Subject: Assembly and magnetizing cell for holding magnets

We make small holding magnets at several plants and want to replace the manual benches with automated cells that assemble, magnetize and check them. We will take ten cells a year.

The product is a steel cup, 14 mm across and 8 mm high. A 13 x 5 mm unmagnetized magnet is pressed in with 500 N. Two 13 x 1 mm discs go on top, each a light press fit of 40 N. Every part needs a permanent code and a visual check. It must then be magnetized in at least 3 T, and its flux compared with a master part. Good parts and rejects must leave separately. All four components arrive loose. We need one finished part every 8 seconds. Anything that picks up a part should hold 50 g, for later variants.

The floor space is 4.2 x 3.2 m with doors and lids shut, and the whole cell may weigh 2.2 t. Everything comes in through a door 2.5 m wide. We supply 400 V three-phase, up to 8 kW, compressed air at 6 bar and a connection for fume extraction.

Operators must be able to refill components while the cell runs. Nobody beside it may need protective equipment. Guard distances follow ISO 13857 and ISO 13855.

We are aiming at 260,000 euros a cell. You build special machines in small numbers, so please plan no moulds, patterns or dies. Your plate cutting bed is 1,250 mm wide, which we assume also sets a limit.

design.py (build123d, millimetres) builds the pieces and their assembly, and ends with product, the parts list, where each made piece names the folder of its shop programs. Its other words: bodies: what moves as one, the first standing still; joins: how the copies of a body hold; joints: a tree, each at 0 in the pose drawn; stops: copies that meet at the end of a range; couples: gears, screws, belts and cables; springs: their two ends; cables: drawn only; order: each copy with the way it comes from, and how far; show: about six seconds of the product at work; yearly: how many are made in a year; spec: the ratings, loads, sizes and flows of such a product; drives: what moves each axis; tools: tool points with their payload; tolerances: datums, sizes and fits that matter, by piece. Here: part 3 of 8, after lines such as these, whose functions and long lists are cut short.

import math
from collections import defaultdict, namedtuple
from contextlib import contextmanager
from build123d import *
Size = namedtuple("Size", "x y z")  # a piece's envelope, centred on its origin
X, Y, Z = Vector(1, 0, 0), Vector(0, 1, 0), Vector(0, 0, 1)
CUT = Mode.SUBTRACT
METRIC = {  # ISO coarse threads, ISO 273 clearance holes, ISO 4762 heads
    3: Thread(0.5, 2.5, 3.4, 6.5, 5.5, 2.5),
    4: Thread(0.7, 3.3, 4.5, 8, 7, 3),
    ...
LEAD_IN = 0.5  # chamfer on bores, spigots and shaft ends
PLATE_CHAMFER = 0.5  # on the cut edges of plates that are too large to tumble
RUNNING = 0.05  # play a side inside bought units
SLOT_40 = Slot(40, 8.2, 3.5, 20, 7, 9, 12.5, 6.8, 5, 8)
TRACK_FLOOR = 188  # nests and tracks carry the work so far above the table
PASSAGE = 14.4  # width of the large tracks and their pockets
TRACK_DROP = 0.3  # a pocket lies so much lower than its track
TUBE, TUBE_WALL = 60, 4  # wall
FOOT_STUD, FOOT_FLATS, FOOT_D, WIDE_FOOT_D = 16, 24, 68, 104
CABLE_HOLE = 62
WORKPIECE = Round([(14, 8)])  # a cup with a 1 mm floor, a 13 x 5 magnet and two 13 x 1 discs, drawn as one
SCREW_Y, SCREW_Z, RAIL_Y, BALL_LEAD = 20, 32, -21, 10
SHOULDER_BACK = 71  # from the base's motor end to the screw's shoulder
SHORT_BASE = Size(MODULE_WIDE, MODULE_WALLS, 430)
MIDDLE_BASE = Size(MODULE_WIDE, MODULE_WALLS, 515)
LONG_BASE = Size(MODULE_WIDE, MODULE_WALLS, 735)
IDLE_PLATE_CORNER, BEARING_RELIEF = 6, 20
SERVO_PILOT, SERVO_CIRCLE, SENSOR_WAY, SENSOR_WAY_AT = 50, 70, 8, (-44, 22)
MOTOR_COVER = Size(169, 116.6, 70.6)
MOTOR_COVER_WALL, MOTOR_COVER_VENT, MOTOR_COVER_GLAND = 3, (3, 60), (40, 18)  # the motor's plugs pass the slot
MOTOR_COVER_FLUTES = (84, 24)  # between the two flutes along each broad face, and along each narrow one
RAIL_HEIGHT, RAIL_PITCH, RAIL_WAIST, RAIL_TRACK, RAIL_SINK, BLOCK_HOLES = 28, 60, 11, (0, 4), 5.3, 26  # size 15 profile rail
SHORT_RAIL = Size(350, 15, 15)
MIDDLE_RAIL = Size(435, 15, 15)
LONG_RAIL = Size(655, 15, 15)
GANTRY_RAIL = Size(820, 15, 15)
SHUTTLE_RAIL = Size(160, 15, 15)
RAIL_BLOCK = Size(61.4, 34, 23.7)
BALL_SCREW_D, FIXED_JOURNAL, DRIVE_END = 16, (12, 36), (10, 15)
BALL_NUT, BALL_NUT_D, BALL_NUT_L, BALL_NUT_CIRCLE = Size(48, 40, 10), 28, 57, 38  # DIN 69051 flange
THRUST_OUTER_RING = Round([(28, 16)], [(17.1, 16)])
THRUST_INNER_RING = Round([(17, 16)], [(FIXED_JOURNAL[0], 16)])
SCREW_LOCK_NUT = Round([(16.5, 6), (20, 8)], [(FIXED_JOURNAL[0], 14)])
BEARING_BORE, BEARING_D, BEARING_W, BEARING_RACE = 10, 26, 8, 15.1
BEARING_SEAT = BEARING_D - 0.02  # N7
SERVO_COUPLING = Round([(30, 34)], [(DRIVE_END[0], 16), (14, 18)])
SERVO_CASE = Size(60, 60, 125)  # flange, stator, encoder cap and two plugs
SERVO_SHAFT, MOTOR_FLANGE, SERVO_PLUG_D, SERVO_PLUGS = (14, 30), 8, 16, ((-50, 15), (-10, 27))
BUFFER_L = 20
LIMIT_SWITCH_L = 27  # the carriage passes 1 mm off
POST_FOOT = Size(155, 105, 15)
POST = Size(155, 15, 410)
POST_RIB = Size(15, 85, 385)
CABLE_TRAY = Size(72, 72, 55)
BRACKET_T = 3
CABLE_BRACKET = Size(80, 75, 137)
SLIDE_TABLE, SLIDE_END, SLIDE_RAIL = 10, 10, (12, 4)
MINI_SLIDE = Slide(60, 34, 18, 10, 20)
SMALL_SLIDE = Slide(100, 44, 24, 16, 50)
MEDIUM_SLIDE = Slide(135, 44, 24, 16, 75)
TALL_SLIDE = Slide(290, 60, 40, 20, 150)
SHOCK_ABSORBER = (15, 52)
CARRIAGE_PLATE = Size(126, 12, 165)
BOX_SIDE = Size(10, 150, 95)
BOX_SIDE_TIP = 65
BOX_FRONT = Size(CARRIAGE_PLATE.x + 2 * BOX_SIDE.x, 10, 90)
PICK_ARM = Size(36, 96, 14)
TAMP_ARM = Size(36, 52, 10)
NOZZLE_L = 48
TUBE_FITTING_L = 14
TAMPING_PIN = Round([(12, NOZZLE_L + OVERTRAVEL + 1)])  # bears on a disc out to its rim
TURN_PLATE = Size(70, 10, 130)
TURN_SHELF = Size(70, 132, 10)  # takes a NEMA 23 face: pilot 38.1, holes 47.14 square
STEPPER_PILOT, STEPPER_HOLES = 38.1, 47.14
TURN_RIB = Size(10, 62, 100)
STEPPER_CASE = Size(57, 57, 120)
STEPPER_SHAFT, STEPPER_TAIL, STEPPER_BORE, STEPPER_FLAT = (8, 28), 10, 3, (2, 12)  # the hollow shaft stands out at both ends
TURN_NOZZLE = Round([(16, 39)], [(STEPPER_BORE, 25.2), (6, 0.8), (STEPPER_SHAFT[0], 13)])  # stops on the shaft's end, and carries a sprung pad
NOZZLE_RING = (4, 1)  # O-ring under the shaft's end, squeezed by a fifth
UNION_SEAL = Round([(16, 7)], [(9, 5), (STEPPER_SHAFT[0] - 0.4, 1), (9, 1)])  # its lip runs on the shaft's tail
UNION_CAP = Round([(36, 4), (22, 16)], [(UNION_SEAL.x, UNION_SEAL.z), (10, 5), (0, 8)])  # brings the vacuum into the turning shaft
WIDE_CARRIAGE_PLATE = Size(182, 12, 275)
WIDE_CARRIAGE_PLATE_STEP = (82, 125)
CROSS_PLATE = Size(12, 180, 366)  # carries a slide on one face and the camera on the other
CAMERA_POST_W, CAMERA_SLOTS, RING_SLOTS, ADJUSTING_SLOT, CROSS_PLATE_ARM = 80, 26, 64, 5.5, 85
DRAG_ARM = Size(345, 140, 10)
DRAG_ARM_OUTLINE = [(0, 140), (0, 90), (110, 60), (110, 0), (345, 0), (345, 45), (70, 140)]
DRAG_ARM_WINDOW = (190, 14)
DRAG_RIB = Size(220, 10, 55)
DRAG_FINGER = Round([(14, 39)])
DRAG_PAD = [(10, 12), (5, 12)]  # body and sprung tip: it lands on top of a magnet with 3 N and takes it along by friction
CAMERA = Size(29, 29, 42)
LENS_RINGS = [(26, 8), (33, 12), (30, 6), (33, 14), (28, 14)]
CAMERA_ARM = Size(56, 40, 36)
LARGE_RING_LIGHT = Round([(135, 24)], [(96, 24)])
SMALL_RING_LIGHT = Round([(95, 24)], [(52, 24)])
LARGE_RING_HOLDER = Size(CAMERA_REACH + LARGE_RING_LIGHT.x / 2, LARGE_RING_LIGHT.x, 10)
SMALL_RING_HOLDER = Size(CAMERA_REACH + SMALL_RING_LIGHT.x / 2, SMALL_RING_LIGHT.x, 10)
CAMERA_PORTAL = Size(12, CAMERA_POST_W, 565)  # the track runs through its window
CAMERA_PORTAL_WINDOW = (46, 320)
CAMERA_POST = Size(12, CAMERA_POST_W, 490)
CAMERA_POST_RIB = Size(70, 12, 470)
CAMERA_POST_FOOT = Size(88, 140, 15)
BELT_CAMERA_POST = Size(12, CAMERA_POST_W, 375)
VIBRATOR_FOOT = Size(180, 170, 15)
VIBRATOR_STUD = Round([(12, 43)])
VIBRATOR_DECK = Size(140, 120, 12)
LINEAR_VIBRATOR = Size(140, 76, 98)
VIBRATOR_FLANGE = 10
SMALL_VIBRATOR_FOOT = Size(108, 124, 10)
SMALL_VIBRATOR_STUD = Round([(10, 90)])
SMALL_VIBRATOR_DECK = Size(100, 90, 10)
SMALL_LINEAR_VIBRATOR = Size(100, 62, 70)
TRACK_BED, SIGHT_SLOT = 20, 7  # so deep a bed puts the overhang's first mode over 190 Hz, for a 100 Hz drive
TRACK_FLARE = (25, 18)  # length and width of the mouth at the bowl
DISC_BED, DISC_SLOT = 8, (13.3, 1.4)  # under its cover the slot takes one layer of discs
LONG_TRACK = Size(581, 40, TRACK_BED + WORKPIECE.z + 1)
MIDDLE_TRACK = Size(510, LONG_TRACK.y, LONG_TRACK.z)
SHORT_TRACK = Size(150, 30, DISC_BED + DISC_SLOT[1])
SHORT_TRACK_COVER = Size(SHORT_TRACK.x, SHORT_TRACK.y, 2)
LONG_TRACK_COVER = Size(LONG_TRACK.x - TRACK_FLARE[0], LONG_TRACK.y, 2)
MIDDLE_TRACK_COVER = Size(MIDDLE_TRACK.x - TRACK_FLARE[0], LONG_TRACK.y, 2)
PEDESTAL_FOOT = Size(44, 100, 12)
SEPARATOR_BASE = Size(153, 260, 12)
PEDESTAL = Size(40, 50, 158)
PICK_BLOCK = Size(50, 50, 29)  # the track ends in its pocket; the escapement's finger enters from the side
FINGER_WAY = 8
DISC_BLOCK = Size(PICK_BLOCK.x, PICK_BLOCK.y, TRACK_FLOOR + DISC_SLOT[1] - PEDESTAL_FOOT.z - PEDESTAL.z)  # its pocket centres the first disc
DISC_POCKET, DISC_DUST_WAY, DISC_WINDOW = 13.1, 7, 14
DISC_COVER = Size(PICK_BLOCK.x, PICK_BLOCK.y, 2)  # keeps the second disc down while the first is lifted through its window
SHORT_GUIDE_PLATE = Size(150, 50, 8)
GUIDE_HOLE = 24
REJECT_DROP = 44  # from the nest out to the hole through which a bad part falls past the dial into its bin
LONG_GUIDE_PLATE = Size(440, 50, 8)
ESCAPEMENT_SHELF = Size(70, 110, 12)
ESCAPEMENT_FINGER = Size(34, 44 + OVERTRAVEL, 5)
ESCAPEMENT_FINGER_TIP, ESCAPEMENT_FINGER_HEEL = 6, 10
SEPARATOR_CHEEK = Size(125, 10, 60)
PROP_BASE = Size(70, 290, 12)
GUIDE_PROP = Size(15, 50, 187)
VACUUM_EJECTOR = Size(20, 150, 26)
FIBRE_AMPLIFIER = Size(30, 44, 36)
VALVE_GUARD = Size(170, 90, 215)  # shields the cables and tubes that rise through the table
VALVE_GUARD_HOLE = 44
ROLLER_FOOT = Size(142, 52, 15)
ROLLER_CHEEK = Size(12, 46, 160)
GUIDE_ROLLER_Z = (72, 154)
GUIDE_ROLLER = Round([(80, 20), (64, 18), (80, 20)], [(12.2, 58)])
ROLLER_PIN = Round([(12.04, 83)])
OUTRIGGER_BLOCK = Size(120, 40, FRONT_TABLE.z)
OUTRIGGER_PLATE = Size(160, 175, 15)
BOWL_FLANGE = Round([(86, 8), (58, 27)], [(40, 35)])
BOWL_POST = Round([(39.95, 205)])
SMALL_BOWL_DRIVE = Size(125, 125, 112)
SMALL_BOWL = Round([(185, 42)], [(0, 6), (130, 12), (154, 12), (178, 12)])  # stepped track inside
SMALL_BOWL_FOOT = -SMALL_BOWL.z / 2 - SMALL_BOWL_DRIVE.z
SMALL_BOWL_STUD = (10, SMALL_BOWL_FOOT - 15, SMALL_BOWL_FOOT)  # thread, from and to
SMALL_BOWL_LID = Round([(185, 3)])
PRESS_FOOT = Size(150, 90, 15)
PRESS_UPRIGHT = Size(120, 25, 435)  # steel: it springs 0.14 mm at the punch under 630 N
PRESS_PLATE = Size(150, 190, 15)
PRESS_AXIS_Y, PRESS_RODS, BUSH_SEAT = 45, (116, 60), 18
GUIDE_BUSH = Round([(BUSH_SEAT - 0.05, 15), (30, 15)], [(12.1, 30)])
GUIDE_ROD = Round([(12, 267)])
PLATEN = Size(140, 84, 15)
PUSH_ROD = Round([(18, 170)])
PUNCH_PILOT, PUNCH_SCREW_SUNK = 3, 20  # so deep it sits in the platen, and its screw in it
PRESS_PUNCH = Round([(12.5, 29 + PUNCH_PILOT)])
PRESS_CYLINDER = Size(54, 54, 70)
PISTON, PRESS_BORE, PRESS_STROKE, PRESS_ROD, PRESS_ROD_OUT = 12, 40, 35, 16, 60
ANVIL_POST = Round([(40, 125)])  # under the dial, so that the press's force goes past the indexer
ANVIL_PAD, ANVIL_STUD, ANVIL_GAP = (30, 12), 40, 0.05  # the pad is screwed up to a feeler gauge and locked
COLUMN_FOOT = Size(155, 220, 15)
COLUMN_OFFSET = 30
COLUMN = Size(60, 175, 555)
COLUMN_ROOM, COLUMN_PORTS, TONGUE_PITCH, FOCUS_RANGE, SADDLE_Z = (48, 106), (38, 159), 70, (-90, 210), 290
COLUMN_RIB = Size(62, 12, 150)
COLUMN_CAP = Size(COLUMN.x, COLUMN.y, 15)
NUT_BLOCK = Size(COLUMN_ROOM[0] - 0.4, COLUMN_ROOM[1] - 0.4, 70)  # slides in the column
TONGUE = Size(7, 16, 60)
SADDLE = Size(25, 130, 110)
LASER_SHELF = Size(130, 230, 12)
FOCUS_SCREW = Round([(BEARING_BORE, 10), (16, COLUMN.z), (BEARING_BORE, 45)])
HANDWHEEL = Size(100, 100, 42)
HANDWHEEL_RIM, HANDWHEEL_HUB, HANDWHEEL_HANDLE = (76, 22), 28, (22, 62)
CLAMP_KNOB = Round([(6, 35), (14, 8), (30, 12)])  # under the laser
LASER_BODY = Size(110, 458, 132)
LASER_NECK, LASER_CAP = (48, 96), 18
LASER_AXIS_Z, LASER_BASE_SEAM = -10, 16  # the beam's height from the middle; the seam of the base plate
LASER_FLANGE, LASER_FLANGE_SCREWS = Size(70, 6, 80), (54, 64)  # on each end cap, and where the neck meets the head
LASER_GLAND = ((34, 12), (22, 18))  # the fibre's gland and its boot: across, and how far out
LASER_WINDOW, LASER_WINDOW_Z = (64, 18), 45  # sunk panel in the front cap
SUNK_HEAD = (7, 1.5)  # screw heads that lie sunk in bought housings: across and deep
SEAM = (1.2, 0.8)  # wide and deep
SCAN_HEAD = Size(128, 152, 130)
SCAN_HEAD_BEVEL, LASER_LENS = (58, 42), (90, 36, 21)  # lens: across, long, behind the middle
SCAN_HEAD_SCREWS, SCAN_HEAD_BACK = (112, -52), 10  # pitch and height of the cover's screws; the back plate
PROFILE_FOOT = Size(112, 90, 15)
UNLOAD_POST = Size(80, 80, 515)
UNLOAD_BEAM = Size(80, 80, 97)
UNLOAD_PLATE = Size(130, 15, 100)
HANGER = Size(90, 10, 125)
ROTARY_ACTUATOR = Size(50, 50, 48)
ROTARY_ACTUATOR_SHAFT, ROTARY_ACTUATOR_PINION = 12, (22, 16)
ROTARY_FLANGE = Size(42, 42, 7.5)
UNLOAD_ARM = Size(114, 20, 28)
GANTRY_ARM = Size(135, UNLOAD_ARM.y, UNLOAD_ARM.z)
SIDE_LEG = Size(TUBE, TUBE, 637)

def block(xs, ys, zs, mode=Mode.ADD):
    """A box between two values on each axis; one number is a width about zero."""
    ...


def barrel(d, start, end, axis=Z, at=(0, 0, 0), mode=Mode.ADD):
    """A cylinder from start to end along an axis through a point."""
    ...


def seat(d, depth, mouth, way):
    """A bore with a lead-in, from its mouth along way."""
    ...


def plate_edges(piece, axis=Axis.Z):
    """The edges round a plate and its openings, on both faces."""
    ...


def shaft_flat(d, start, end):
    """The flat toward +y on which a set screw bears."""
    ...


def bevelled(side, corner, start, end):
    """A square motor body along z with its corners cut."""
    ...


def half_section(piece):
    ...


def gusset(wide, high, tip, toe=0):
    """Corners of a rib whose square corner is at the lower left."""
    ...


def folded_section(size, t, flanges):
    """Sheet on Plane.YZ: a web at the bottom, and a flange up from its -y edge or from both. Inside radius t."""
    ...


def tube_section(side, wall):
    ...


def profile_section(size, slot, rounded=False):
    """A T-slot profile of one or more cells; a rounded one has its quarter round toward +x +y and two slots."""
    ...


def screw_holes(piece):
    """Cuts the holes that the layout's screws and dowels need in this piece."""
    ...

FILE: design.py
def make_motor_cover():
    with BuildPart() as piece:
        with BuildSketch(Plane.YZ):
            RectangleRounded(MOTOR_COVER.y, MOTOR_COVER.z, 9)
        extrude(amount=MOTOR_COVER.x / 2, both=True)
        with BuildSketch(Plane.YZ.offset(MOTOR_COVER.x / 2 - MOTOR_COVER_WALL)):
            RectangleRounded(MOTOR_COVER.y - 2 * MOTOR_COVER_WALL, MOTOR_COVER.z - 2 * MOTOR_COVER_WALL, 6)
        extrude(amount=-MOTOR_COVER.x, mode=CUT)
        with Locations((MOTOR_COVER.x / 2 - 25, 0, 0)), GridLocations(8, MOTOR_COVER_VENT[1] / 3 + 1, 3, 3):
            Box(MOTOR_COVER_VENT[0], MOTOR_COVER_VENT[1] / 3 - 2, MOTOR_COVER.z, mode=CUT)
        with BuildSketch(Plane.YZ.offset(MOTOR_COVER.x / 2)), Locations((-20, 0)):
            SlotOverall(*MOTOR_COVER_GLAND)
        extrude(amount=-MOTOR_COVER_WALL, mode=CUT)
        with BuildSketch(Plane.YZ):
            with GridLocations(MOTOR_COVER_FLUTES[0], MOTOR_COVER.z, 2, 2):
                Rectangle(SEAM[0], 2 * SEAM[1])
            with GridLocations(MOTOR_COVER.y, MOTOR_COVER_FLUTES[1], 2, 2):
                Rectangle(2 * SEAM[1], SEAM[0])
        extrude(amount=MOTOR_COVER.x / 2, both=True, mode=CUT)
        barrel(SENSOR_WAY, 0, MOTOR_COVER.x, X, (0, SENSOR_WAY_AT[0], SENSOR_WAY_AT[1] - SCREW_Z), CUT)
        screw_holes("Motor cover")
    return piece.part


def guide_rail(size):
    Box(*size)
    for side in (-1, 1):
        block(size.x, (side * RAIL_WAIST / 2, side * size.y), RAIL_TRACK, CUT)


def make_short_rail():
    with BuildPart() as piece:
        guide_rail(SHORT_RAIL)
        screw_holes("Short rail")
    return piece.part


def make_middle_rail():
    with BuildPart() as piece:
        guide_rail(MIDDLE_RAIL)
        screw_holes("Middle rail")
    return piece.part


def make_long_rail():
    with BuildPart() as piece:
        guide_rail(LONG_RAIL)
        screw_holes("Long rail")
    return piece.part


def make_gantry_rail():
    with BuildPart() as piece:
        guide_rail(GANTRY_RAIL)
        screw_holes("Gantry rail")
    return piece.part


def make_shuttle_rail():
    with BuildPart() as piece:
        guide_rail(SHUTTLE_RAIL)
        screw_holes("Shuttle rail")
    return piece.part


def make_rail_block():
    with BuildPart() as piece:
        Box(*RAIL_BLOCK)
        rail_z = RAIL_BLOCK.z / 2 - RAIL_HEIGHT + SHORT_RAIL.z / 2
        with Locations((0, 0, rail_z)):
            block(RAIL_BLOCK.x, RAIL_WAIST + 2 * RUNNING, SHORT_RAIL.z, CUT)
            for zs in ((-SHORT_RAIL.z, RAIL_TRACK[0] + RUNNING), (RAIL_TRACK[1] - RUNNING, SHORT_RAIL.z / 2 + 0.3)):
                block(RAIL_BLOCK.x, SHORT_RAIL.y + 2 * RUNNING, zs, CUT)
        screw_holes("Rail block")
    return piece.part


def ball_screw(base):
    """Its shoulder lies on z = 0, the thread below, the fixed journal and the drive end above."""
    thread = base.z - SHOULDER_BACK
    barrel(BALL_SCREW_D, -thread, 0)
    barrel(BEARING_BORE, -thread - BEARING_W - 3, -thread)
    barrel(FIXED_JOURNAL[0], 0, FIXED_JOURNAL[1])
    barrel(DRIVE_END[0], 0, FIXED_JOURNAL[1] + DRIVE_END[1])
    shaft_flat(DRIVE_END[0], FIXED_JOURNAL[1] + 2, FIXED_JOURNAL[1] + DRIVE_END[1])


def ball_nut(bore=BALL_SCREW_D + 0.4):
    barrel(BALL_NUT.x, -BALL_NUT.z / 2, BALL_NUT.z / 2)
    Box(*BALL_NUT, mode=Mode.INTERSECT)
    barrel(BALL_NUT_D - 0.02, BALL_NUT.z / 2 - BALL_NUT_L, 0)
    barrel(bore, -BALL_NUT_L, BALL_NUT.z, mode=CUT)


def make_short_ball_screw():
    with BuildPart() as piece:
        ball_screw(SHORT_BASE)
    return piece.part


def make_ball_nut():
    with BuildPart() as piece:
        ball_nut()
        screw_holes("Ball nut")
    return piece.part


def make_middle_ball_screw():
    with BuildPart() as piece:
        ball_screw(MIDDLE_BASE)
    return piece.part


def make_long_ball_screw():
    with BuildPart() as piece:
        ball_screw(LONG_BASE)
    return piece.part


def make_thrust_outer_ring():
    with BuildPart() as piece:
        with BuildSketch(Plane.XZ):
            Polygon(*half_section(THRUST_OUTER_RING), align=None)
        revolve(axis=Axis.Z)
    return piece.part


def make_thrust_inner_ring():
    with BuildPart() as piece:
        with BuildSketch(Plane.XZ):
            Polygon(*half_section(THRUST_INNER_RING), align=None)
        revolve(axis=Axis.Z)
    return piece.part


def make_screw_lock_nut():
    with BuildPart() as piece:
        with BuildSketch(Plane.XZ):
            Polygon(*half_section(SCREW_LOCK_NUT), align=None)
        revolve(axis=Axis.Z)
    return piece.part


def make_bearing_outer_ring():
    with BuildPart() as piece:
        barrel(BEARING_D, 0, BEARING_W)
        Hole(BEARING_RACE / 2 + RUNNING)
    return piece.part


def make_bearing_inner_ring():
    with BuildPart() as piece:
        barrel(BEARING_RACE, 0, BEARING_W)
        Hole(BEARING_BORE / 2)
    return piece.part


def make_servo_coupling():
    with BuildPart() as piece:
        with BuildSketch(Plane.XZ):
            Polygon(*half_section(SERVO_COUPLING), align=None)
        revolve(axis=Axis.Z)
        screw_holes("Servo coupling")
    return piece.part


def motor_case(size, corner, pilot, shaft):
    """A square motor centred on its body, its face toward +z, hollow for its rotor."""
    bevelled(size.x, corner, -size.z / 2, size.z / 2)
    barrel(pilot[0] - 0.04, 0, size.z / 2 + pilot[1])
    barrel(shaft + 2 * RUNNING, -0.4 * size.z, size.z, mode=CUT)
    barrel(size.x / 2 + 1, -size.z / 4 - RUNNING, size.z / 4 + RUNNING, mode=CUT)


def motor_rotor(size, shaft, out):
    barrel(shaft, 1 - 0.4 * size.z, size.z / 2 + out)
    barrel(size.x / 2, -size.z / 4, size.z / 4)


def make_servo_case():
    with BuildPart() as piece:
        motor_case(SERVO_CASE, 16, (SERVO_PILOT, 3), SERVO_SHAFT[0])
        for start, end in ((SERVO_CASE.z / 2 - MOTOR_FLANGE, SERVO_CASE.z / 2), (-SERVO_CASE.z / 2, 25 - SERVO_CASE.z / 2)):
            bevelled(SERVO_CASE.x + 0.5, 3 if start > 0 else 16, start, end)
        barrel(SERVO_SHAFT[0] + 2 * RUNNING, -0.4 * SERVO_CASE.z, SERVO_CASE.z, mode=CUT)
        for z, high in SERVO_PLUGS:
            barrel(SERVO_PLUG_D, SERVO_CASE.x / 2 - 2, SERVO_CASE.x / 2 + high, -Y, (0, 0, z))
        screw_holes("Servo case")
    return piece.part


def make_servo_rotor():
    with BuildPart() as piece:
        motor_rotor(SERVO_CASE, *SERVO_SHAFT)
        shaft_flat(SERVO_SHAFT[0], SERVO_CASE.z / 2 + 6, SERVO_CASE.z)
    return piece.part


def make_buffer():
    with BuildPart() as piece:
        barrel(12, 0, BUFFER_L)
        barrel(4, -6, 0)
    return piece.part

def make_limit_switch():
    with BuildPart() as piece:
        barrel(6, 0, LIMIT_SWITCH_L)
        barrel(5, -8, 0)
    return piece.part


# ==== Handler posts


def make_post_foot():
    with BuildPart() as piece:
        Box(*POST_FOOT)
        screw_holes("Post foot")
    return piece.part


def make_post():
    with BuildPart() as piece:
        Box(*POST)
        screw_holes("Post")
    return piece.part


def make_post_rib():
    with BuildPart() as piece:
        with BuildSketch(Plane.YZ):
            Polygon(*gusset(POST_RIB.y, POST_RIB.z, POST_RIB.x, POST_RIB.x), align=None)
        extrude(amount=POST_RIB.x / 2, both=True)
        screw_holes("Post rib")
    return piece.part


def make_cable_tray():
    with BuildPart() as piece:
        extrude(folded_section(CABLE_TRAY, BRACKET_T, 1), amount=CABLE_TRAY.x / 2, both=True)
        screw_holes("Cable tray")
    return piece.part


def make_cable_bracket():
    with BuildPart() as piece:
        extrude(folded_section(CABLE_BRACKET, BRACKET_T, 1), amount=CABLE_BRACKET.x / 2, both=True)
        screw_holes("Cable bracket")
    return piece.part


# ==== Air slides: they push along +x, and lie on their -z face


def table_size(slide):
    return Size(slide.x + SLIDE_END + 1, slide.y, slide.z + SLIDE_TABLE - 1)


def slide_body(slide):
    Box(slide.x, slide.y, slide.z)
    block(slide.x, SLIDE_RAIL[0], (0, slide.z / 2 + SLIDE_RAIL[1]))
    front = slide.x / 2 - SLIDE_END
    barrel(slide.bore, front - slide.stroke - SLIDE_END, front, X, mode=CUT)
    barrel(slide.bore / 2 + 2 * RUNNING, 0, slide.x, X, mode=CUT)
    for side in (-1, 1):  # grooves for the reed switches
        for z in (-slide.z / 5, slide.z / 5):
            block(slide.x, (side * (slide.y / 2 - 2.5), side * slide.y), (z - 1.5, z + 1.5), CUT)


def slide_table(slide):
    """Table, end plate, rod and piston, drawn in."""
    top, front = slide.z / 2 + SLIDE_TABLE, slide.x / 2 + 1
    piston = slide.x / 2 - 2 * SLIDE_END - slide.stroke
    with Locations((-(SLIDE_END + 1) / 2, 0, -(SLIDE_TABLE + 1) / 2)):
        block((-slide.x / 2, front), slide.y, (slide.z / 2 + RUNNING, top))
        block((-slide.x / 2, front), SLIDE_RAIL[0] + 2 * RUNNING, (0, slide.z / 2 + SLIDE_RAIL[1] + RUNNING), CUT)
        block((front, front + SLIDE_END), slide.y, (1 - slide.z / 2, top))
        barrel(slide.bore / 2, piston, front, X)
        barrel(slide.bore - 2 * RUNNING, piston, piston + SLIDE_END, X)


def make_mini_slide():
    with BuildPart() as piece:
        slide_body(MINI_SLIDE)
        screw_holes("Mini slide")
    return piece.part


def make_mini_slide_table():
    with BuildPart() as piece:
        slide_table(MINI_SLIDE)
        screw_holes("Mini slide table")
    return piece.part


def make_small_slide():
    with BuildPart() as piece:
        slide_body(SMALL_SLIDE)
        screw_holes("Small slide")
    return piece.part


def make_small_slide_table():
    with BuildPart() as piece:
        slide_table(SMALL_SLIDE)
        screw_holes("Small slide table")
    return piece.part


def make_medium_slide():
    with BuildPart() as piece:
        slide_body(MEDIUM_SLIDE)
        screw_holes("Medium slide")
    return piece.part


def make_medium_slide_table():
    with BuildPart() as piece:
        slide_table(MEDIUM_SLIDE)
        screw_holes("Medium slide table")
    return piece.part


def make_tall_slide():
    with BuildPart() as piece:
        slide_body(TALL_SLIDE)
        barrel(SHOCK_ABSORBER[0], -TALL_SLIDE.x / 2 - SHOCK_ABSORBER[1], -TALL_SLIDE.x / 2, X, (0, TALL_SLIDE.y / 4, 0))
        screw_holes("Tall slide")
    return piece.part


def make_tall_slide_table():
    with BuildPart() as piece:
        slide_table(TALL_SLIDE)
        screw_holes("Tall slide table")
    return piece.part


def make_speed_fitting():
    with BuildPart() as piece:
        barrel(5, -4, 0)
        barrel(10, 0, 12)
        barrel(15, 12, 26)
    return piece.part


# ==== Handler heads


def make_carriage_plate():
    with BuildPart() as piece:
        Box(*CARRIAGE_PLATE)
        screw_holes("Carriage plate")
    return piece.part


def make_box_side():
    with BuildPart() as piece:
        with BuildSketch(Plane.YZ):
            Polygon((BOX_SIDE.y / 2, BOX_SIDE.z / 2), (-BOX_SIDE.y / 2, BOX_SIDE.z / 2), (-BOX_SIDE.y / 2, BOX_SIDE.z / 2 - BOX_SIDE_TIP),
                (BOX_SIDE.y / 4, -BOX_SIDE.z / 2), (BOX_SIDE.y / 2, -BOX_SIDE.z / 2), align=None)
        extrude(amount=BOX_SIDE.x / 2, both=True)
        screw_holes("Box side")
    return piece.part


def make_box_front():
    with BuildPart() as piece:
        Box(*BOX_FRONT)
        screw_holes("Box front")
    return piece.part


def make_pick_arm():
    with BuildPart() as piece:
        with BuildSketch():
            RectangleRounded(PICK_ARM.x, PICK_ARM.y, 6)
        extrude(amount=PICK_ARM.z / 2, both=True)
        screw_holes("Pick arm")
    return piece.part


def make_tamp_arm():
    with BuildPart() as piece:
        with BuildSketch():
            RectangleRounded(TAMP_ARM.x, TAMP_ARM.y, 6)
        extrude(amount=TAMP_ARM.z / 2, both=True)
        screw_holes("Tamp arm")
    return piece.part


def make_suction_nozzle():
    with BuildPart() as piece:
        barrel(6, -8, 0)
        barrel(12, 0, 8)
        barrel(7, 0, NOZZLE_L)
        barrel(10, NOZZLE_L - 5, NOZZLE_L)
        barrel(2, -8, NOZZLE_L, mode=CUT)
    return piece.part


def make_tube_fitting():
    with BuildPart() as piece:
        barrel(6, -4, 0)
        barrel(10, 0, TUBE_FITTING_L)
        barrel(2.5, -4, TUBE_FITTING_L, mode=CUT)
        barrel(4, 4, TUBE_FITTING_L, mode=CUT)
    return piece.part


def make_tamping_pin():
    with BuildPart() as piece:
        with BuildSketch(Plane.XZ):
            Polygon(*half_section(TAMPING_PIN), align=None)
        revolve(axis=Axis.Z)
        screw_holes("Tamping pin")
    return piece.part


def make_turn_plate():
    with BuildPart() as piece:
        Box(*TURN_PLATE)
        screw_holes("Turn plate")
    return piece.part


def make_turn_shelf():
    with BuildPart() as piece:
        with BuildSketch() as outline:
            Rectangle(TURN_SHELF.x, TURN_SHELF.y)
            fillet(outline.vertices().group_by(Axis.Y)[0], 8)
        extrude(amount=TURN_SHELF.z / 2, both=True)
        seat(STEPPER_PILOT, TURN_SHELF.z, (0, (TURN_SHELF.x - TURN_SHELF.y) / 2, TURN_SHELF.z / 2), -Z)
        screw_holes("Turn shelf")
    return piece.part


def make_turn_rib():
    with BuildPart() as piece:
        with BuildSketch(Plane.YZ):
            Polygon(*gusset(TURN_RIB.y, TURN_RIB.z, TURN_RIB.x, TURN_RIB.x), align=None)
        extrude(amount=TURN_RIB.x / 2, both=True)
        screw_holes("Turn rib")
    return piece.part


def make_stepper_case():
    with BuildPart() as piece:
        motor_case(STEPPER_CASE, 15, (STEPPER_PILOT, 2), STEPPER_SHAFT[0])
        bevelled(STEPPER_CASE.x, 2, STEPPER_CASE.z / 2 - MOTOR_FLANGE, STEPPER_CASE.z / 2)
        barrel(STEPPER_SHAFT[0] + 2 * RUNNING, -STEPPER_CASE.z, STEPPER_CASE.z, mode=CUT)
        screw_holes("Stepper case")
    return piece.part


def make_stepper_rotor():
    with BuildPart() as piece:
        motor_rotor(STEPPER_CASE, *STEPPER_SHAFT)
        barrel(STEPPER_SHAFT[0], -STEPPER_CASE.z / 2 - STEPPER_TAIL, 0)
        chamfer(piece.edges().sort_by(Axis.Z)[0], LEAD_IN)
        shaft_flat(STEPPER_SHAFT[0], *(STEPPER_CASE.z / 2 + STEPPER_SHAFT[1] - back for back in STEPPER_FLAT))
        Hole(STEPPER_BORE / 2)
    return piece.part


def make_turn_nozzle():
    with BuildPart() as piece:
        with BuildSketch(Plane.XZ):
            Polygon(*half_section(TURN_NOZZLE), align=None)
        revolve(axis=Axis.Z)
        screw_holes("Turn nozzle")
    return piece.part


def make_nozzle_ring():
    with BuildPart() as piece:
        Torus(sum(NOZZLE_RING) / 2, NOZZLE_RING[1] / 2)
    return piece.part


def make_union_cap():
    with BuildPart() as piece:
        with BuildSketch(Plane.XZ):
            Polygon(*half_section(UNION_CAP), align=None)
        revolve(axis=Axis.Z)
        screw_holes("Union cap")
    return piece.part


def make_union_seal():
    with BuildPart() as piece:
        with BuildSketch(Plane.XZ):
            Polygon(*half_section(UNION_SEAL), align=None)
        revolve(axis=Axis.Z)
    return piece.part


def make_wide_carriage_plate():
    with BuildPart() as piece:
        with BuildSketch(Plane.XZ):
            Rectangle(WIDE_CARRIAGE_PLATE.x, WIDE_CARRIAGE_PLATE.z)
            with Locations((-WIDE_CARRIAGE_PLATE.x / 2, WIDE_CARRIAGE_PLATE.z / 2)):
                RectangleRounded(2 * WIDE_CARRIAGE_PLATE_STEP[0], 2 * (WIDE_CARRIAGE_PLATE.z - WIDE_CARRIAGE_PLATE_STEP[1]), 9, mode=CUT)
        extrude(amount=WIDE_CARRIAGE_PLATE.y / 2, both=True)
        screw_holes("Wide carriage plate")
    return piece.part


def slots(at, length, pitch):
    """A pair of upright adjusting slots for M5, in a sketch."""
    with Locations(at), GridLocations(pitch, 0, 2, 1):
        SlotOverall(length, ADJUSTING_SLOT, rotation=90, mode=CUT)


def make_cross_plate():
    with BuildPart() as piece:
        with BuildSketch(Plane.YZ):
            Rectangle(CROSS_PLATE.y, CROSS_PLATE.z)
            with Locations((CROSS_PLATE.y / 2, CROSS_PLATE.z / 2)):
                RectangleRounded(2 * (CROSS_PLATE.y - CAMERA_POST_W), 2 * (CROSS_PLATE.z - CROSS_PLATE_ARM), 9, mode=CUT)
        extrude(amount=CROSS_PLATE.x / 2, both=True)
        chamfer(plate_edges(piece, Axis.X), PLATE_CHAMFER)
        screw_holes("Cross plate")
    return piece.part


def make_drag_arm():
    with BuildPart() as piece:
        with BuildSketch() as outline:
            with Locations((-DRAG_ARM.x / 2, -DRAG_ARM.y / 2)):
                Polygon(*DRAG_ARM_OUTLINE, align=None)
            fillet(outline.vertices(), 9)
            with Locations((45, -52)):
                SlotOverall(*DRAG_ARM_WINDOW, mode=CUT)
        extrude(amount=DRAG_ARM.z / 2, both=True)
        screw_holes("Drag arm")
    return piece.part


def make_drag_rib():
    with BuildPart() as piece:
        with BuildSketch(Plane.XZ):
            Polygon(*gusset(DRAG_RIB.x, DRAG_RIB.z, 20, 12), align=None)
        extrude(amount=DRAG_RIB.y / 2, both=True)
        screw_holes("Drag rib")
    return piece.part


def make_drag_finger():
    with BuildPart() as piece:
        with BuildSketch(Plane.XZ):
            Polygon(*half_section(DRAG_FINGER), align=None)
        revolve(axis=Axis.Z)
        screw_holes("Drag finger")
    return piece.part


def make_drag_pad():
    with BuildPart() as piece:
        (body, long), (tip, out) = DRAG_PAD
        barrel(6, -8, 0)
        barrel(body, 0, long)
        barrel(tip, long, long + out)
    return piece.part


# ==== Cameras


def make_camera():
    with BuildPart() as piece:
        Box(*CAMERA)
        chamfer(piece.edges().filter_by(Axis.Z), 2)
        barrel(12, 0, CAMERA.z / 2 + 8)
        level = -CAMERA.z / 2
        for d, length in LENS_RINGS:
            barrel(d, level - length, level)
            level -= length
        screw_holes("Camera")
    return piece.part


def make_camera_arm():
    with BuildPart() as piece:
        Box(*CAMERA_ARM)
        screw_holes("Camera arm")
    return piece.part


def ring_holder(size, light):
    """A ring with a tab toward +x, in a sketch."""
    with Locations(((light.x - size.x) / 2, 0)):
        Circle(light.x / 2)
        Rectangle(size.x - light.x / 2, CAMERA_POST_W, align=(Align.MIN, Align.CENTER))
        Circle(light.inside[0][0] / 2, mode=CUT)


def make_large_ring_light():
    with BuildPart() as piece:
        with BuildSketch(Plane.XZ):
            Polygon(*half_section(LARGE_RING_LIGHT), align=None)
        revolve(axis=Axis.Z)
        screw_holes("Large ring light")
    return piece.part


def make_small_ring_light():
    with BuildPart() as piece:
        with BuildSketch(Plane.XZ):
            Polygon(*half_section(SMALL_RING_LIGHT), align=None)
        revolve(axis=Axis.Z)
        screw_holes("Small ring light")
    return piece.part


def make_large_ring_holder():
    with BuildPart() as piece:
        with BuildSketch() as outline:
            ring_holder(LARGE_RING_HOLDER, LARGE_RING_LIGHT)
            fillet(outline.vertices().filter_by(lambda v: abs(abs(v.Y) - CAMERA_POST_W / 2) < 0.01).group_by(Axis.X)[0], 9)
        extrude(amount=LARGE_RING_HOLDER.z / 2, both=True)
        screw_holes("Large ring holder")
    return piece.part


def make_small_ring_holder():
    with BuildPart() as piece:
        with BuildSketch() as outline:
            ring_holder(SMALL_RING_HOLDER, SMALL_RING_LIGHT)
            fillet(outline.vertices().filter_by(lambda v: abs(abs(v.Y) - CAMERA_POST_W / 2) < 0.01).group_by(Axis.X)[0], 9)
        extrude(amount=SMALL_RING_HOLDER.z / 2, both=True)
        screw_holes("Small ring holder")
    return piece.part


def make_camera_portal():
    with BuildPart() as piece:
        with BuildSketch(Plane.YZ) as outline:
            Rectangle(CAMERA_PORTAL.y, CAMERA_PORTAL.z)
            fillet(outline.vertices().group_by(Axis.Y)[-1], 8)
            with Locations((0, 20)):
                RectangleRounded(*CAMERA_PORTAL_WINDOW, 9, mode=CUT)
            slots((0, CAMERA_PORTAL.z / 2 - 45), 60, CAMERA_SLOTS)
        extrude(amount=CAMERA_PORTAL.x / 2, both=True)
        screw_holes("Camera portal")
    return piece.part


def make_camera_post():
    with BuildPart() as piece:
        with BuildSketch(Plane.YZ) as outline:
            Rectangle(CAMERA_POST.y, CAMERA_POST.z)
            fillet(outline.vertices().group_by(Axis.Y)[-1], 12)
            slots((0, CAMERA_POST.z / 2 - 65), 100, CAMERA_SLOTS)
            slots((0, 10), 100, RING_SLOTS)
        extrude(amount=CAMERA_POST.x / 2, both=True)
        screw_holes("Camera post")
    return piece.part


def make_camera_post_rib():
    with BuildPart() as piece:
        with BuildSketch(Plane.XZ):
            Polygon(*gusset(CAMERA_POST_RIB.x, CAMERA_POST_RIB.z, CAMERA_POST_RIB.y, CAMERA_POST_RIB.y), align=None)
        extrude(amount=CAMERA_POST_RIB.y / 2, both=True)
        chamfer(plate_edges(piece, Axis.Y), PLATE_CHAMFER)
        screw_holes("Camera post rib")
    return piece.part


def make_camera_post_foot():
    with BuildPart() as piece:
        Box(*CAMERA_POST_FOOT)
        screw_holes("Camera post foot")
    return piece.part


def make_belt_camera_post():
    with BuildPart() as piece:
        with BuildSketch(Plane.YZ):
            RectangleRounded(BELT_CAMERA_POST.y, BELT_CAMERA_POST.z, 12)
            slots((0, BELT_CAMERA_POST.z / 2 - 70), 110, CAMERA_SLOTS)
            slots((0, -35), 90, RING_SLOTS)
        extrude(amount=BELT_CAMERA_POST.x / 2, both=True)
        chamfer(plate_edges(piece, Axis.X), PLATE_CHAMFER)
        screw_holes("Belt camera post")
    return piece.part


# ==== Tracks and separators


def make_vibrator_foot():
    with BuildPart() as piece:
        Box(*VIBRATOR_FOOT)
        screw_holes("Vibrator foot")
    return piece.part


def make_vibrator_stud():
    with BuildPart() as piece:
        with BuildSketch(Plane.XZ):
            Polygon(*half_section(VIBRATOR_STUD), align=None)
        revolve(axis=Axis.Z)
        screw_holes("Vibrator stud")
    return piece.part


def make_vibrator_deck():
    with BuildPart() as piece:
        Box(*VIBRATOR_DECK)
        screw_holes("Vibrator deck")
    return piece.part


def linear_vibrator(size):
    """Foot flange, body with two slanted ends, and top bar."""
    bottom, top, lean = VIBRATOR_FLANGE - size.z / 2, size.z / 2 - VIBRATOR_FLANGE, size.z / 5
    block(size.x, size.y, (-size.z / 2, bottom))
    with BuildSketch(Plane.XZ) as body:
        Polygon((-size.x / 2, bottom), (size.x / 2 - lean, bottom), (size.x / 2, top), (lean - size.x / 2, top), align=None)
    extrude(body.sketch, amount=size.y / 2 - 13, both=True)
    block((lean - size.x / 2, size.x / 2), size.y - 30, (top, size.z / 2))


def make_linear_vibrator():
    with BuildPart() as piece:
        linear_vibrator(LINEAR_VIBRATOR)
        screw_holes("Linear vibrator")
    return piece.part


def make_small_vibrator_foot():
    with BuildPart() as piece:
        Box(*SMALL_VIBRATOR_FOOT)
        screw_holes("Small vibrator foot")
    return piece.part


def make_small_vibrator_stud():
    with BuildPart() as piece:
        with BuildSketch(Plane.XZ):
            Polygon(*half_section(SMALL_VIBRATOR_STUD), align=None)
        revolve(axis=Axis.Z)
        screw_holes("Small vibrator stud")
    return piece.part


def make_small_vibrator_deck():
    with BuildPart() as piece:
        Box(*SMALL_VIBRATOR_DECK)
        screw_holes("Small vibrator deck")
    return piece.part


def make_small_linear_vibrator():
    with BuildPart() as piece:
        linear_vibrator(SMALL_LINEAR_VIBRATOR)
        screw_holes("Small linear vibrator")
    return piece.part


def track(size):
    Box(*size)
    half = [(-size.x / 2, PASSAGE / 2), (size.x / 2 - TRACK_FLARE[0], PASSAGE / 2), (size.x / 2, TRACK_FLARE[1] / 2)]
    with BuildSketch(Plane.XY.offset(TRACK_BED - size.z / 2)) as channel:
        Polygon(*[(x, -y) for x, y in half], *half[::-1], align=None)
    extrude(channel.sketch, amount=size.z, mode=CUT)


def make_long_track():
    with BuildPart() as piece:
        track(LONG_TRACK)
        screw_holes("Long track")
    return piece.part


def make_middle_track():
    with BuildPart() as piece:
        track(MIDDLE_TRACK)
        screw_holes("Middle track")
    return piece.part


def make_short_track():
    with BuildPart() as piece:
        Box(*SHORT_TRACK)
        block(SHORT_TRACK.x, DISC_SLOT[0], (DISC_BED - SHORT_TRACK.z / 2, SHORT_TRACK.z / 2), CUT)
        screw_holes("Short track")
    return piece.part


def make_short_track_cover():
    with BuildPart() as piece:
        with BuildSketch():
            Rectangle(SHORT_TRACK_COVER.x, SHORT_TRACK_COVER.y)
            SlotOverall(SHORT_TRACK_COVER.x - 30, SIGHT_SLOT, mode=CUT)
        extrude(amount=SHORT_TRACK_COVER.z / 2, both=True)
        screw_holes("Short track cover")
    return piece.part


def make_long_track_cover():
    with BuildPart() as piece:
        with BuildSketch():
            Rectangle(LONG_TRACK_COVER.x, LONG_TRACK_COVER.y)
            SlotOverall(LONG_TRACK_COVER.x - 30, SIGHT_SLOT, mode=CUT)
        extrude(amount=LONG_TRACK_COVER.z / 2, both=True)
        chamfer(plate_edges(piece), PLATE_CHAMFER)
        screw_holes("Long track cover")
    return piece.part


def make_middle_track_cover():
    with BuildPart() as piece:
        with BuildSketch():
            Rectangle(MIDDLE_TRACK_COVER.x, MIDDLE_TRACK_COVER.y)
            SlotOverall(MIDDLE_TRACK_COVER.x - 30, SIGHT_SLOT, mode=CUT)
        extrude(amount=MIDDLE_TRACK_COVER.z / 2, both=True)
        chamfer(plate_edges(piece), PLATE_CHAMFER)
        screw_holes("Middle track cover")
    return piece.part


def make_pedestal_foot():
    with BuildPart() as piece:
        Box(*PEDESTAL_FOOT)
        screw_holes("Pedestal foot")
    return piece.part


def make_separator_base():
    with BuildPart() as piece:
        Box(*SEPARATOR_BASE)
        screw_holes("Separator base")
    return piece.part


def make_pedestal():
    with BuildPart() as piece:
        Box(*PEDESTAL)
        screw_holes("Pedestal")
    return piece.part


def make_pick_block():
    with BuildPart() as piece:
        Box(*PICK_BLOCK)
        with BuildSketch(Plane.XY.offset(PICK_BLOCK.z / 2)):
            with Locations((PICK_BLOCK.x / 2, 0)):
                SlotCenterToCenter(PICK_BLOCK.x, PASSAGE)
            with Locations((WORKPIECE.x, -PICK_BLOCK.y / 2)):
                Rectangle(FINGER_WAY, PICK_BLOCK.y)
        extrude(amount=TRACK_FLOOR - TRACK_DROP - PEDESTAL_FOOT.z - PEDESTAL.z - PICK_BLOCK.z, mode=CUT)
        screw_holes("Pick block")
    return piece.part


def make_disc_block():
    with BuildPart() as piece:
        Box(*DISC_BLOCK)
        with BuildSketch(Plane.XY.offset(DISC_BLOCK.z / 2)):
            Circle(DISC_POCKET / 2)
            half = [(0, DISC_POCKET / 2), (DISC_POCKET / 2, DISC_POCKET / 2), (DISC_BLOCK.x / 2, PASSAGE / 2)]
            Polygon(*[(x, -y) for x, y in half], *half[::-1], align=None)
            Rectangle(DISC_BLOCK.x, DISC_DUST_WAY)
        extrude(amount=-DISC_SLOT[1] - TRACK_DROP, mode=CUT)
        screw_holes("Disc block")
    return piece.part


def make_disc_cover():
    with BuildPart() as piece:
        with BuildSketch():
            Rectangle(DISC_COVER.x, DISC_COVER.y)
            Circle(DISC_WINDOW / 2, mode=CUT)
        extrude(amount=DISC_COVER.z / 2, both=True)
        screw_holes("Disc cover")
    return piece.part


def guide_plate(size):
    """Holes over the nest, the pick pocket and the bin, in a sketch."""
    RectangleRounded(size.x, size.y, 6)
    with GridLocations(size.x - size.y, 0, 2, 1):
        Circle(GUIDE_HOLE / 2, mode=CUT)
    with Locations(((size.y - size.x) / 2 + REJECT_DROP, 0)):
        Circle(GUIDE_HOLE / 2, mode=CUT)


def make_short_guide_plate():
    with BuildPart() as piece:
        with BuildSketch():
            guide_plate(SHORT_GUIDE_PLATE)
        extrude(amount=SHORT_GUIDE_PLATE.z / 2, both=True)
        screw_holes("Short guide plate")
    return piece.part


def make_long_guide_plate():
    with BuildPart() as piece:
        with BuildSketch():
            guide_plate(LONG_GUIDE_PLATE)
        extrude(amount=LONG_GUIDE_PLATE.z / 2, both=True)
        chamfer(plate_edges(piece), PLATE_CHAMFER)
        screw_holes("Long guide plate")
    return piece.part


def make_escapement_shelf():
    with BuildPart() as piece:
        Box(*ESCAPEMENT_SHELF)
        screw_holes("Escapement shelf")
    return piece.part


def make_escapement_finger():
    with BuildPart() as piece:
        with BuildSketch() as outline:
            Rectangle(ESCAPEMENT_FINGER_TIP, ESCAPEMENT_FINGER.y)
            with Locations((0, (ESCAPEMENT_FINGER_HEEL - ESCAPEMENT_FINGER.y) / 2)):
                Rectangle(ESCAPEMENT_FINGER.x, ESCAPEMENT_FINGER_HEEL)
            fillet(outline.vertices().filter_by(lambda v: abs(v.X) < ESCAPEMENT_FINGER_TIP and v.Y < 0), 3.5)
        extrude(amount=ESCAPEMENT_FINGER.z / 2, both=True)
        screw_holes("Escapement finger")
    return piece.part


def make_separator_cheek():
    with BuildPart() as piece:
        Box(*SEPARATOR_CHEEK)
        screw_holes("Separator cheek")
    return piece.part


def make_prop_base():
    with BuildPart() as piece:
        Box(*PROP_BASE)
        screw_holes("Prop base")
    return piece.part


def make_guide_prop():
    with BuildPart() as piece:
        Box(*GUIDE_PROP)
        screw_holes("Guide prop")
    return piece.part


def make_vacuum_ejector():
    with BuildPart() as piece:
        Box(*VACUUM_EJECTOR)
        screw_holes("Vacuum ejector")
    return piece.part


def make_fibre_amplifier():
    with BuildPart() as piece:
        Box(*FIBRE_AMPLIFIER)
        screw_holes("Fibre amplifier")
    return piece.part


def make_valve_guard():
    with BuildPart() as piece:
        extrude(folded_section(VALVE_GUARD, BRACKET_T, 1), amount=VALVE_GUARD.x / 2, both=True)
        barrel(VALVE_GUARD_HOLE, -VALVE_GUARD.y, 0, Y, (10, 0, 35), CUT)
        barrel(CABLE_HOLE, -VALVE_GUARD.z, 0, at=(0, 0, 0), mode=CUT)
        screw_holes("Valve guard")
    return piece.part


# ==== Roller stand


def make_roller_foot():
    with BuildPart() as piece:
        Box(*ROLLER_FOOT)
        screw_holes("Roller foot")
    return piece.part


def make_roller_cheek():
    with BuildPart() as piece:
        Box(*ROLLER_CHEEK)
        for z in GUIDE_ROLLER_Z:
            seat(12, ROLLER_CHEEK.x, (ROLLER_CHEEK.x / 2, 0, z - ROLLER_FOOT.z - ROLLER_CHEEK.z / 2), -X)
        screw_holes("Roller cheek")
    return piece.part


def make_guide_roller():
    with BuildPart() as piece:
        with BuildSketch(Plane.XZ):
            Polygon(*half_section(GUIDE_ROLLER), align=None)
        revolve(axis=Axis.Z)
    return piece.part


def make_roller_pin():
    with BuildPart() as piece:
        with BuildSketch(Plane.XZ):
            Polygon(*half_section(ROLLER_PIN), align=None)
        revolve(axis=Axis.Z)
    return piece.part


# ==== Small bowls


def make_outrigger_block():
    with BuildPart() as piece:
        Box(*OUTRIGGER_BLOCK)
        screw_holes("Outrigger block")
    return piece.part


def make_outrigger_plate():
    with BuildPart() as piece:
        with BuildSketch() as outline:
            Rectangle(OUTRIGGER_PLATE.x, OUTRIGGER_PLATE.y)
            fillet(outline.vertices().group_by(Axis.Y)[-1], 30)
        extrude(amount=OUTRIGGER_PLATE.z / 2, both=True)
        screw_holes("Outrigger plate")
    return piece.part


def make_bowl_flange():
    with BuildPart() as piece:
        with BuildSketch(Plane.XZ):
            Polygon(*half_section(BOWL_FLANGE), align=None)
        revolve(axis=Axis.Z)
        screw_holes("Bowl flange")
    return piece.part


def make_bowl_post():
    with BuildPart() as piece:
        with BuildSketch(Plane.XZ):
            Polygon(*half_section(BOWL_POST), align=None)
        revolve(axis=Axis.Z)
        screw_holes("Bowl post")
    return piece.part


def make_small_bowl():
    # bowl and drive, drawn as one
    with BuildPart() as piece:
        with BuildSketch(Plane.XZ):
            Polygon(*half_section(SMALL_BOWL), align=None)
        revolve(axis=Axis.Z)
        barrel(SMALL_BOWL_DRIVE.x, SMALL_BOWL_FOOT, -SMALL_BOWL.z / 2)
        barrel(*SMALL_BOWL_STUD)
    return piece.part


def make_small_bowl_lid():
    with BuildPart() as piece:
        with BuildSketch(Plane.XZ):
            Polygon(*half_section(SMALL_BOWL_LID), align=None)
        revolve(axis=Axis.Z)
    return piece.part


# ==== Press


def make_press_foot():
    with BuildPart() as piece:
        Box(*PRESS_FOOT)
        screw_holes("Press foot")
    return piece.part


def make_anvil_post():
    with BuildPart() as piece:
        with BuildSketch(Plane.XZ):
            Polygon(*half_section(ANVIL_POST), align=None)
        revolve(axis=Axis.Z)
        screw_holes("Anvil post")
    return piece.part


def make_anvil_pad():
    with BuildPart() as piece:
        with BuildSketch():
            RegularPolygon(ANVIL_PAD[0] / 2, 6, major_radius=False)
        extrude(amount=ANVIL_PAD[1])
        chamfer(piece.edges().group_by(Axis.Z)[-1], 2 * LEAD_IN)
        barrel(FOOT_STUD, -ANVIL_STUD, 0)
    return piece.part


def make_press_upright():
    with BuildPart() as piece:
        Box(*PRESS_UPRIGHT)
        screw_holes("Press upright")
    return piece.part


def make_press_plate():
    with BuildPart() as piece:
        with BuildSketch():
            RectangleRounded(PRESS_PLATE.x, PRESS_PLATE.y, 3)
            with Locations((0, PRESS_AXIS_Y)):
                Circle(11, mode=CUT)
        extrude(amount=PRESS_PLATE.z / 2, both=True)
        for spot in grid(X * PRESS_RODS[0], Y * PRESS_RODS[1]):
            seat(BUSH_SEAT, PRESS_PLATE.z, spot + (0, PRESS_AXIS_Y, PRESS_PLATE.z / 2), -Z)
        screw_holes("Press plate")
    return piece.part


def make_guide_bush():
    with BuildPart() as piece:
        with BuildSketch(Plane.XZ):
            Polygon(*half_section(GUIDE_BUSH), align=None)
        revolve(axis=Axis.Z)
        screw_holes("Guide bush")
    return piece.part


def make_guide_rod():
    with BuildPart() as piece:
        Cylinder(GUIDE_ROD.x / 2, GUIDE_ROD.z)
        screw_holes("Guide rod")
    return piece.part


def make_platen():
    with BuildPart() as piece:
        with BuildSketch():
            RectangleRounded(PLATEN.x, PLATEN.y, 8)
        extrude(amount=PLATEN.z / 2, both=True)
        seat(PRESS_PUNCH.x + RUNNING, PUNCH_PILOT, (0, 0, -PLATEN.z / 2), Z)
        screw_holes("Platen")
    return piece.part


def make_push_rod():
    with BuildPart() as piece:
        with BuildSketch(Plane.XZ):
            Polygon(*half_section(PUSH_ROD), align=None)
        revolve(axis=Axis.Z)
        screw_holes("Push rod")
    return piece.part


def make_press_punch():
    with BuildPart() as piece:
        with BuildSketch(Plane.XZ):
            Polygon(*half_section(PRESS_PUNCH), align=None)
        revolve(axis=Axis.Z)
        screw_holes("Press punch")
    return piece.part


def cylinder_room(size, bore, stroke, rod):
    """The bore and the rod's way in a cylinder that pushes along +z."""
    barrel(bore, -(stroke + PISTON) / 2, (stroke + PISTON) / 2, mode=CUT)
    barrel(rod + 2 * RUNNING, 0, size.z, mode=CUT)


def make_press_cylinder():
    with BuildPart() as piece:
        bevelled(PRESS_CYLINDER.x, 4, -PRESS_CYLINDER.z / 2, PRESS_CYLINDER.z / 2)
        with PolarLocations(PRESS_CYLINDER.x / 2, 4):
            Box(6, 6, PRESS_CYLINDER.z, mode=CUT)
        cylinder_room(PRESS_CYLINDER, PRESS_BORE, PRESS_STROKE, PRESS_ROD)
        screw_holes("Press cylinder")
    return piece.part


def make_press_piston():
    with BuildPart() as piece:
        back = -(PRESS_STROKE + PISTON) / 2
        barrel(PRESS_BORE - 2 * RUNNING, back, back + PISTON)
        barrel(PRESS_ROD, back, PRESS_ROD_OUT)
        barrel(10, PRESS_ROD_OUT, PRESS_ROD_OUT + 15)
    return piece.part


# ==== Laser marker


def make_column_foot():
    with BuildPart() as piece:
        with BuildSketch():
            RectangleRounded(COLUMN_FOOT.x, COLUMN_FOOT.y, 6)
        extrude(amount=COLUMN_FOOT.z / 2, both=True)
        seat(BEARING_SEAT, BEARING_W, (COLUMN_OFFSET, 0, COLUMN_FOOT.z / 2), -Z)
        barrel(BEARING_RELIEF, -COLUMN_FOOT.z, COLUMN_FOOT.z, at=(COLUMN_OFFSET, 0, 0), mode=CUT)
        screw_holes("Column foot")
    return piece.part


def column_section():
    with BuildSketch() as section:
        RectangleRounded(COLUMN.x, COLUMN.y, 3)
        RectangleRounded(*COLUMN_ROOM, 1, mode=CUT)
        with GridLocations(*COLUMN_PORTS, 2, 2):
            Circle(METRIC[6].core / 2, mode=CUT)
        with GridLocations(0, COLUMN.y, 1, 2):
            Rectangle(10, 24, mode=CUT)
        with GridLocations(0, COLUMN_ROOM[1] + 24, 1, 2):
            RectangleRounded(COLUMN_ROOM[0], 14, 1, mode=CUT)
    return section.sketch

def make_column():
    with BuildPart() as piece:
        extrude(column_section(), amount=COLUMN.z / 2, both=True)
        with BuildSketch(Plane.YZ), Locations((0, SADDLE_Z + sum(FOCUS_RANGE) / 2 - COLUMN_FOOT.z - COLUMN.z / 2)), GridLocations(TONGUE_PITCH, 0, 2,
            1):
            SlotOverall(FOCUS_RANGE[1] - FOCUS_RANGE[0] + TONGUE.z, TONGUE.y + 0.4, rotation=90)
        extrude(amount=COLUMN.x, mode=CUT)
        screw_holes("Column")
    return piece.part


def make_column_rib():
    with BuildPart() as piece:
        with BuildSketch(Plane.XZ):
            Polygon(*gusset(COLUMN_RIB.x, COLUMN_RIB.z, COLUMN_RIB.y + 6, COLUMN_RIB.y + 18), align=None)
        extrude(amount=COLUMN_RIB.y / 2, both=True)
        screw_holes("Column rib")
    return piece.part


def make_column_cap():
    with BuildPart() as piece:
        with BuildSketch():
            RectangleRounded(COLUMN_CAP.x, COLUMN_CAP.y, 3)
        extrude(amount=COLUMN_CAP.z / 2, both=True)
        seat(BEARING_SEAT, BEARING_W, (0, 0, -COLUMN_CAP.z / 2), Z)
        Hole(BEARING_RELIEF / 2)
        screw_holes("Column cap")
    return piece.part


def make_nut_block():
    with BuildPart() as piece:
        with BuildSketch():
            RectangleRounded(NUT_BLOCK.x, NUT_BLOCK.y, 3)
        extrude(amount=NUT_BLOCK.z / 2, both=True)
        seat(BALL_NUT_D, NUT_BLOCK.z, (0, 0, NUT_BLOCK.z / 2), -Z)
        screw_holes("Nut block")
    return piece.part


def make_tongue():
    with BuildPart() as piece:
        with BuildSketch(Plane.YZ):
            SlotOverall(TONGUE.z, TONGUE.y, rotation=90)
        extrude(amount=TONGUE.x / 2, both=True)
        screw_holes("Tongue")
    return piece.part


def make_saddle():
    with BuildPart() as piece:
        Box(*SADDLE)
        screw_holes("Saddle")
    return piece.part


def make_laser_shelf():
    with BuildPart() as piece:
        Box(*LASER_SHELF)
        screw_holes("Laser shelf")
    return piece.part


def make_focus_screw():
    with BuildPart() as piece:
        with BuildSketch(Plane.XZ):
            Polygon(*half_section(FOCUS_SCREW), align=None)
        revolve(axis=Axis.Z)
    return piece.part


def make_focus_nut():
    with BuildPart() as piece:
        ball_nut(FOCUS_SCREW.x)
        screw_holes("Focus nut")
    return piece.part


def make_handwheel():
    with BuildPart() as piece:
        top = HANDWHEEL.z / 2
        barrel(HANDWHEEL.x, top - HANDWHEEL_RIM[1], top)
        barrel(HANDWHEEL_RIM[0], -top, top, mode=CUT)
        fillet(piece.edges().filter_by(GeomType.CIRCLE), 4)
        for way in ring(2, 3, 15):
            barrel(10, 0, HANDWHEEL.x / 2 - 6, way, (0, 0, top - HANDWHEEL_RIM[1] / 2))
        barrel(HANDWHEEL_HUB, -top, top - 4)
        barrel(BEARING_BORE, -top, top, mode=CUT)
        grip = heading(135) * (HANDWHEEL.x / 2 - 7)
        barrel(10, top - 4, top + 14, at=grip)
        barrel(HANDWHEEL_HANDLE[0], top + 12, top + HANDWHEEL_HANDLE[1], at=grip)
        fillet(piece.edges().sort_by(Axis.Z)[-1], 7)
        screw_holes("Handwheel")
    return piece.part


def make_clamp_knob():
    with BuildPart() as piece:
        with BuildSketch(Plane.XZ):
            Polygon(*half_section(CLAMP_KNOB), align=None)
        revolve(axis=Axis.Z)
    return piece.part


def make_laser_body():
    with BuildPart() as piece:
        with BuildSketch(Plane.XZ) as outline:
            Rectangle(LASER_BODY.x, LASER_BODY.z)
            fillet(outline.vertices().group_by(Axis.Y)[-1], 20)
        extrude(amount=LASER_BODY.y / 2, both=True)
        for end in (-1, 1):  # seams of the end caps
            with BuildSketch(Plane.XZ.offset(end * (LASER_BODY.y / 2 - LASER_CAP))):
                Rectangle(LASER_BODY.x + 2, LASER_BODY.z + 2)
                RectangleRounded(LASER_BODY.x - 3, LASER_BODY.z - 3, 19, mode=CUT)
            extrude(amount=1, both=True, mode=CUT)
        half, axis = LASER_BODY.y / 2, Z * LASER_AXIS_Z
        with Locations(Z * (LASER_BASE_SEAM - LASER_BODY.z / 2)), GridLocations(LASER_BODY.x, 0, 2, 1):
            Box(2 * SEAM[1], 2 * (half - LASER_CAP), SEAM[0], mode=CUT)
        with BuildSketch(Plane.XZ.offset(half)), Locations((0, LASER_WINDOW_Z)):
            RectangleRounded(*LASER_WINDOW, 4)
        extrude(amount=-SEAM[1], mode=CUT)
        for y, way in ((half, Y), (-half, -Y), (-half - LASER_NECK[1], Y)):
            seat_plane = Plane(axis + Y * y, X, way)
            with BuildSketch(seat_plane):
                RectangleRounded(LASER_FLANGE.x, LASER_FLANGE.z, 4)
            extrude(amount=LASER_FLANGE.y)
            with BuildSketch(seat_plane.offset(LASER_FLANGE.y)), GridLocations(*LASER_FLANGE_SCREWS, 2, 2):
                Circle(SUNK_HEAD[0] / 2)
            extrude(amount=-SUNK_HEAD[1], mode=CUT)
        barrel(LASER_NECK[0], -half - LASER_NECK[1], 0, Y, axis)
        for d, out in LASER_GLAND:
            barrel(d, 0, half + out, Y, axis)
        screw_holes("Laser body")
    return piece.part


def make_scan_head():
    with BuildPart() as piece:
        with BuildSketch(Plane.YZ) as outline:
            Rectangle(SCAN_HEAD.y, SCAN_HEAD.z)
            chamfer(outline.vertices().group_by(Axis.Y)[-1].sort_by(Axis.X)[0], SCAN_HEAD_BEVEL[1], SCAN_HEAD_BEVEL[0])
        extrude(amount=SCAN_HEAD.x / 2, both=True)
        chamfer(piece.faces().filter_by(Axis.X).edges(), 4)
        for side in (-1, 1):
            block((side * (SCAN_HEAD.x / 2 - 1), side * SCAN_HEAD.x), (-35, 50), (-30, 15), CUT)
            for y in row(SCAN_HEAD_SCREWS[0]):
                barrel(SUNK_HEAD[0], SCAN_HEAD.x / 2 - SUNK_HEAD[1], SCAN_HEAD.x, X * side, (0, y, SCAN_HEAD_SCREWS[1]), CUT)
        with Locations((0, SCAN_HEAD.y / 2 - SCAN_HEAD_BACK, SCAN_HEAD.z / 2)):
            Box(SCAN_HEAD.x, SEAM[0], 2 * SEAM[1], mode=CUT)
        barrel(LASER_LENS[0], -SCAN_HEAD.z / 2 - LASER_LENS[1], 0, at=(0, LASER_LENS[2], 0))
    return piece.part


# ==== Unloader


def make_profile_foot():
    with BuildPart() as piece:
        Box(*PROFILE_FOOT)
        screw_holes("Profile foot")
    return piece.part


def make_unload_post():
    with BuildPart() as piece:
        extrude(profile_section(UNLOAD_POST, SLOT_40), amount=UNLOAD_POST.z / 2, both=True)
        screw_holes("Unload post")
    return piece.part


def make_unload_beam():
    with BuildPart() as piece:
        extrude(profile_section(UNLOAD_BEAM, SLOT_40), amount=UNLOAD_BEAM.z / 2, both=True)
        screw_holes("Unload beam")
    return piece.part


def make_unload_plate():
    with BuildPart() as piece:
        Box(*UNLOAD_PLATE)
        screw_holes("Unload plate")
    return piece.part


def make_hanger():
    with BuildPart() as piece:
        Box(*HANGER)
        screw_holes("Hanger")
    return piece.part


def make_rotary_actuator():
    with BuildPart() as piece:
        Box(*ROTARY_ACTUATOR)
        chamfer(piece.edges().filter_by(Axis.Z), 2)
        barrel(ROTARY_ACTUATOR_SHAFT + 2 * RUNNING, -ROTARY_ACTUATOR.z / 3, ROTARY_ACTUATOR.z, mode=CUT)
        barrel(ROTARY_ACTUATOR_PINION[0] + 1, -ROTARY_ACTUATOR_PINION[1] / 2 - RUNNING, ROTARY_ACTUATOR_PINION[1] / 2 + RUNNING, mode=CUT)
        screw_holes("Rotary actuator")
    return piece.part


def make_rotary_flange():
    with BuildPart() as piece:
        middle = -(ROTARY_ACTUATOR.z + ROTARY_FLANGE.z) / 2 - 0.5
        Cylinder(ROTARY_FLANGE.x / 2, ROTARY_FLANGE.z)
        barrel(ROTARY_ACTUATOR_SHAFT, middle - ROTARY_ACTUATOR.z / 3 + 1, 0)
        barrel(ROTARY_ACTUATOR_PINION[0], middle - ROTARY_ACTUATOR_PINION[1] / 2, middle + ROTARY_ACTUATOR_PINION[1] / 2)
        screw_holes("Rotary flange")
    return piece.part


def make_unload_arm():
    with BuildPart() as piece:
        Box(*UNLOAD_ARM)
        screw_holes("Unload arm")
    return piece.part


def make_gantry_arm():
    with BuildPart() as piece:
        Box(*GANTRY_ARM)
        screw_holes("Gantry arm")
    return piece.part


# ==== Side module


def make_side_leg():
    with BuildPart() as piece:
        extrude(tube_section(TUBE, TUBE_WALL), amount=SIDE_LEG.z / 2, both=True)
    return piece.part
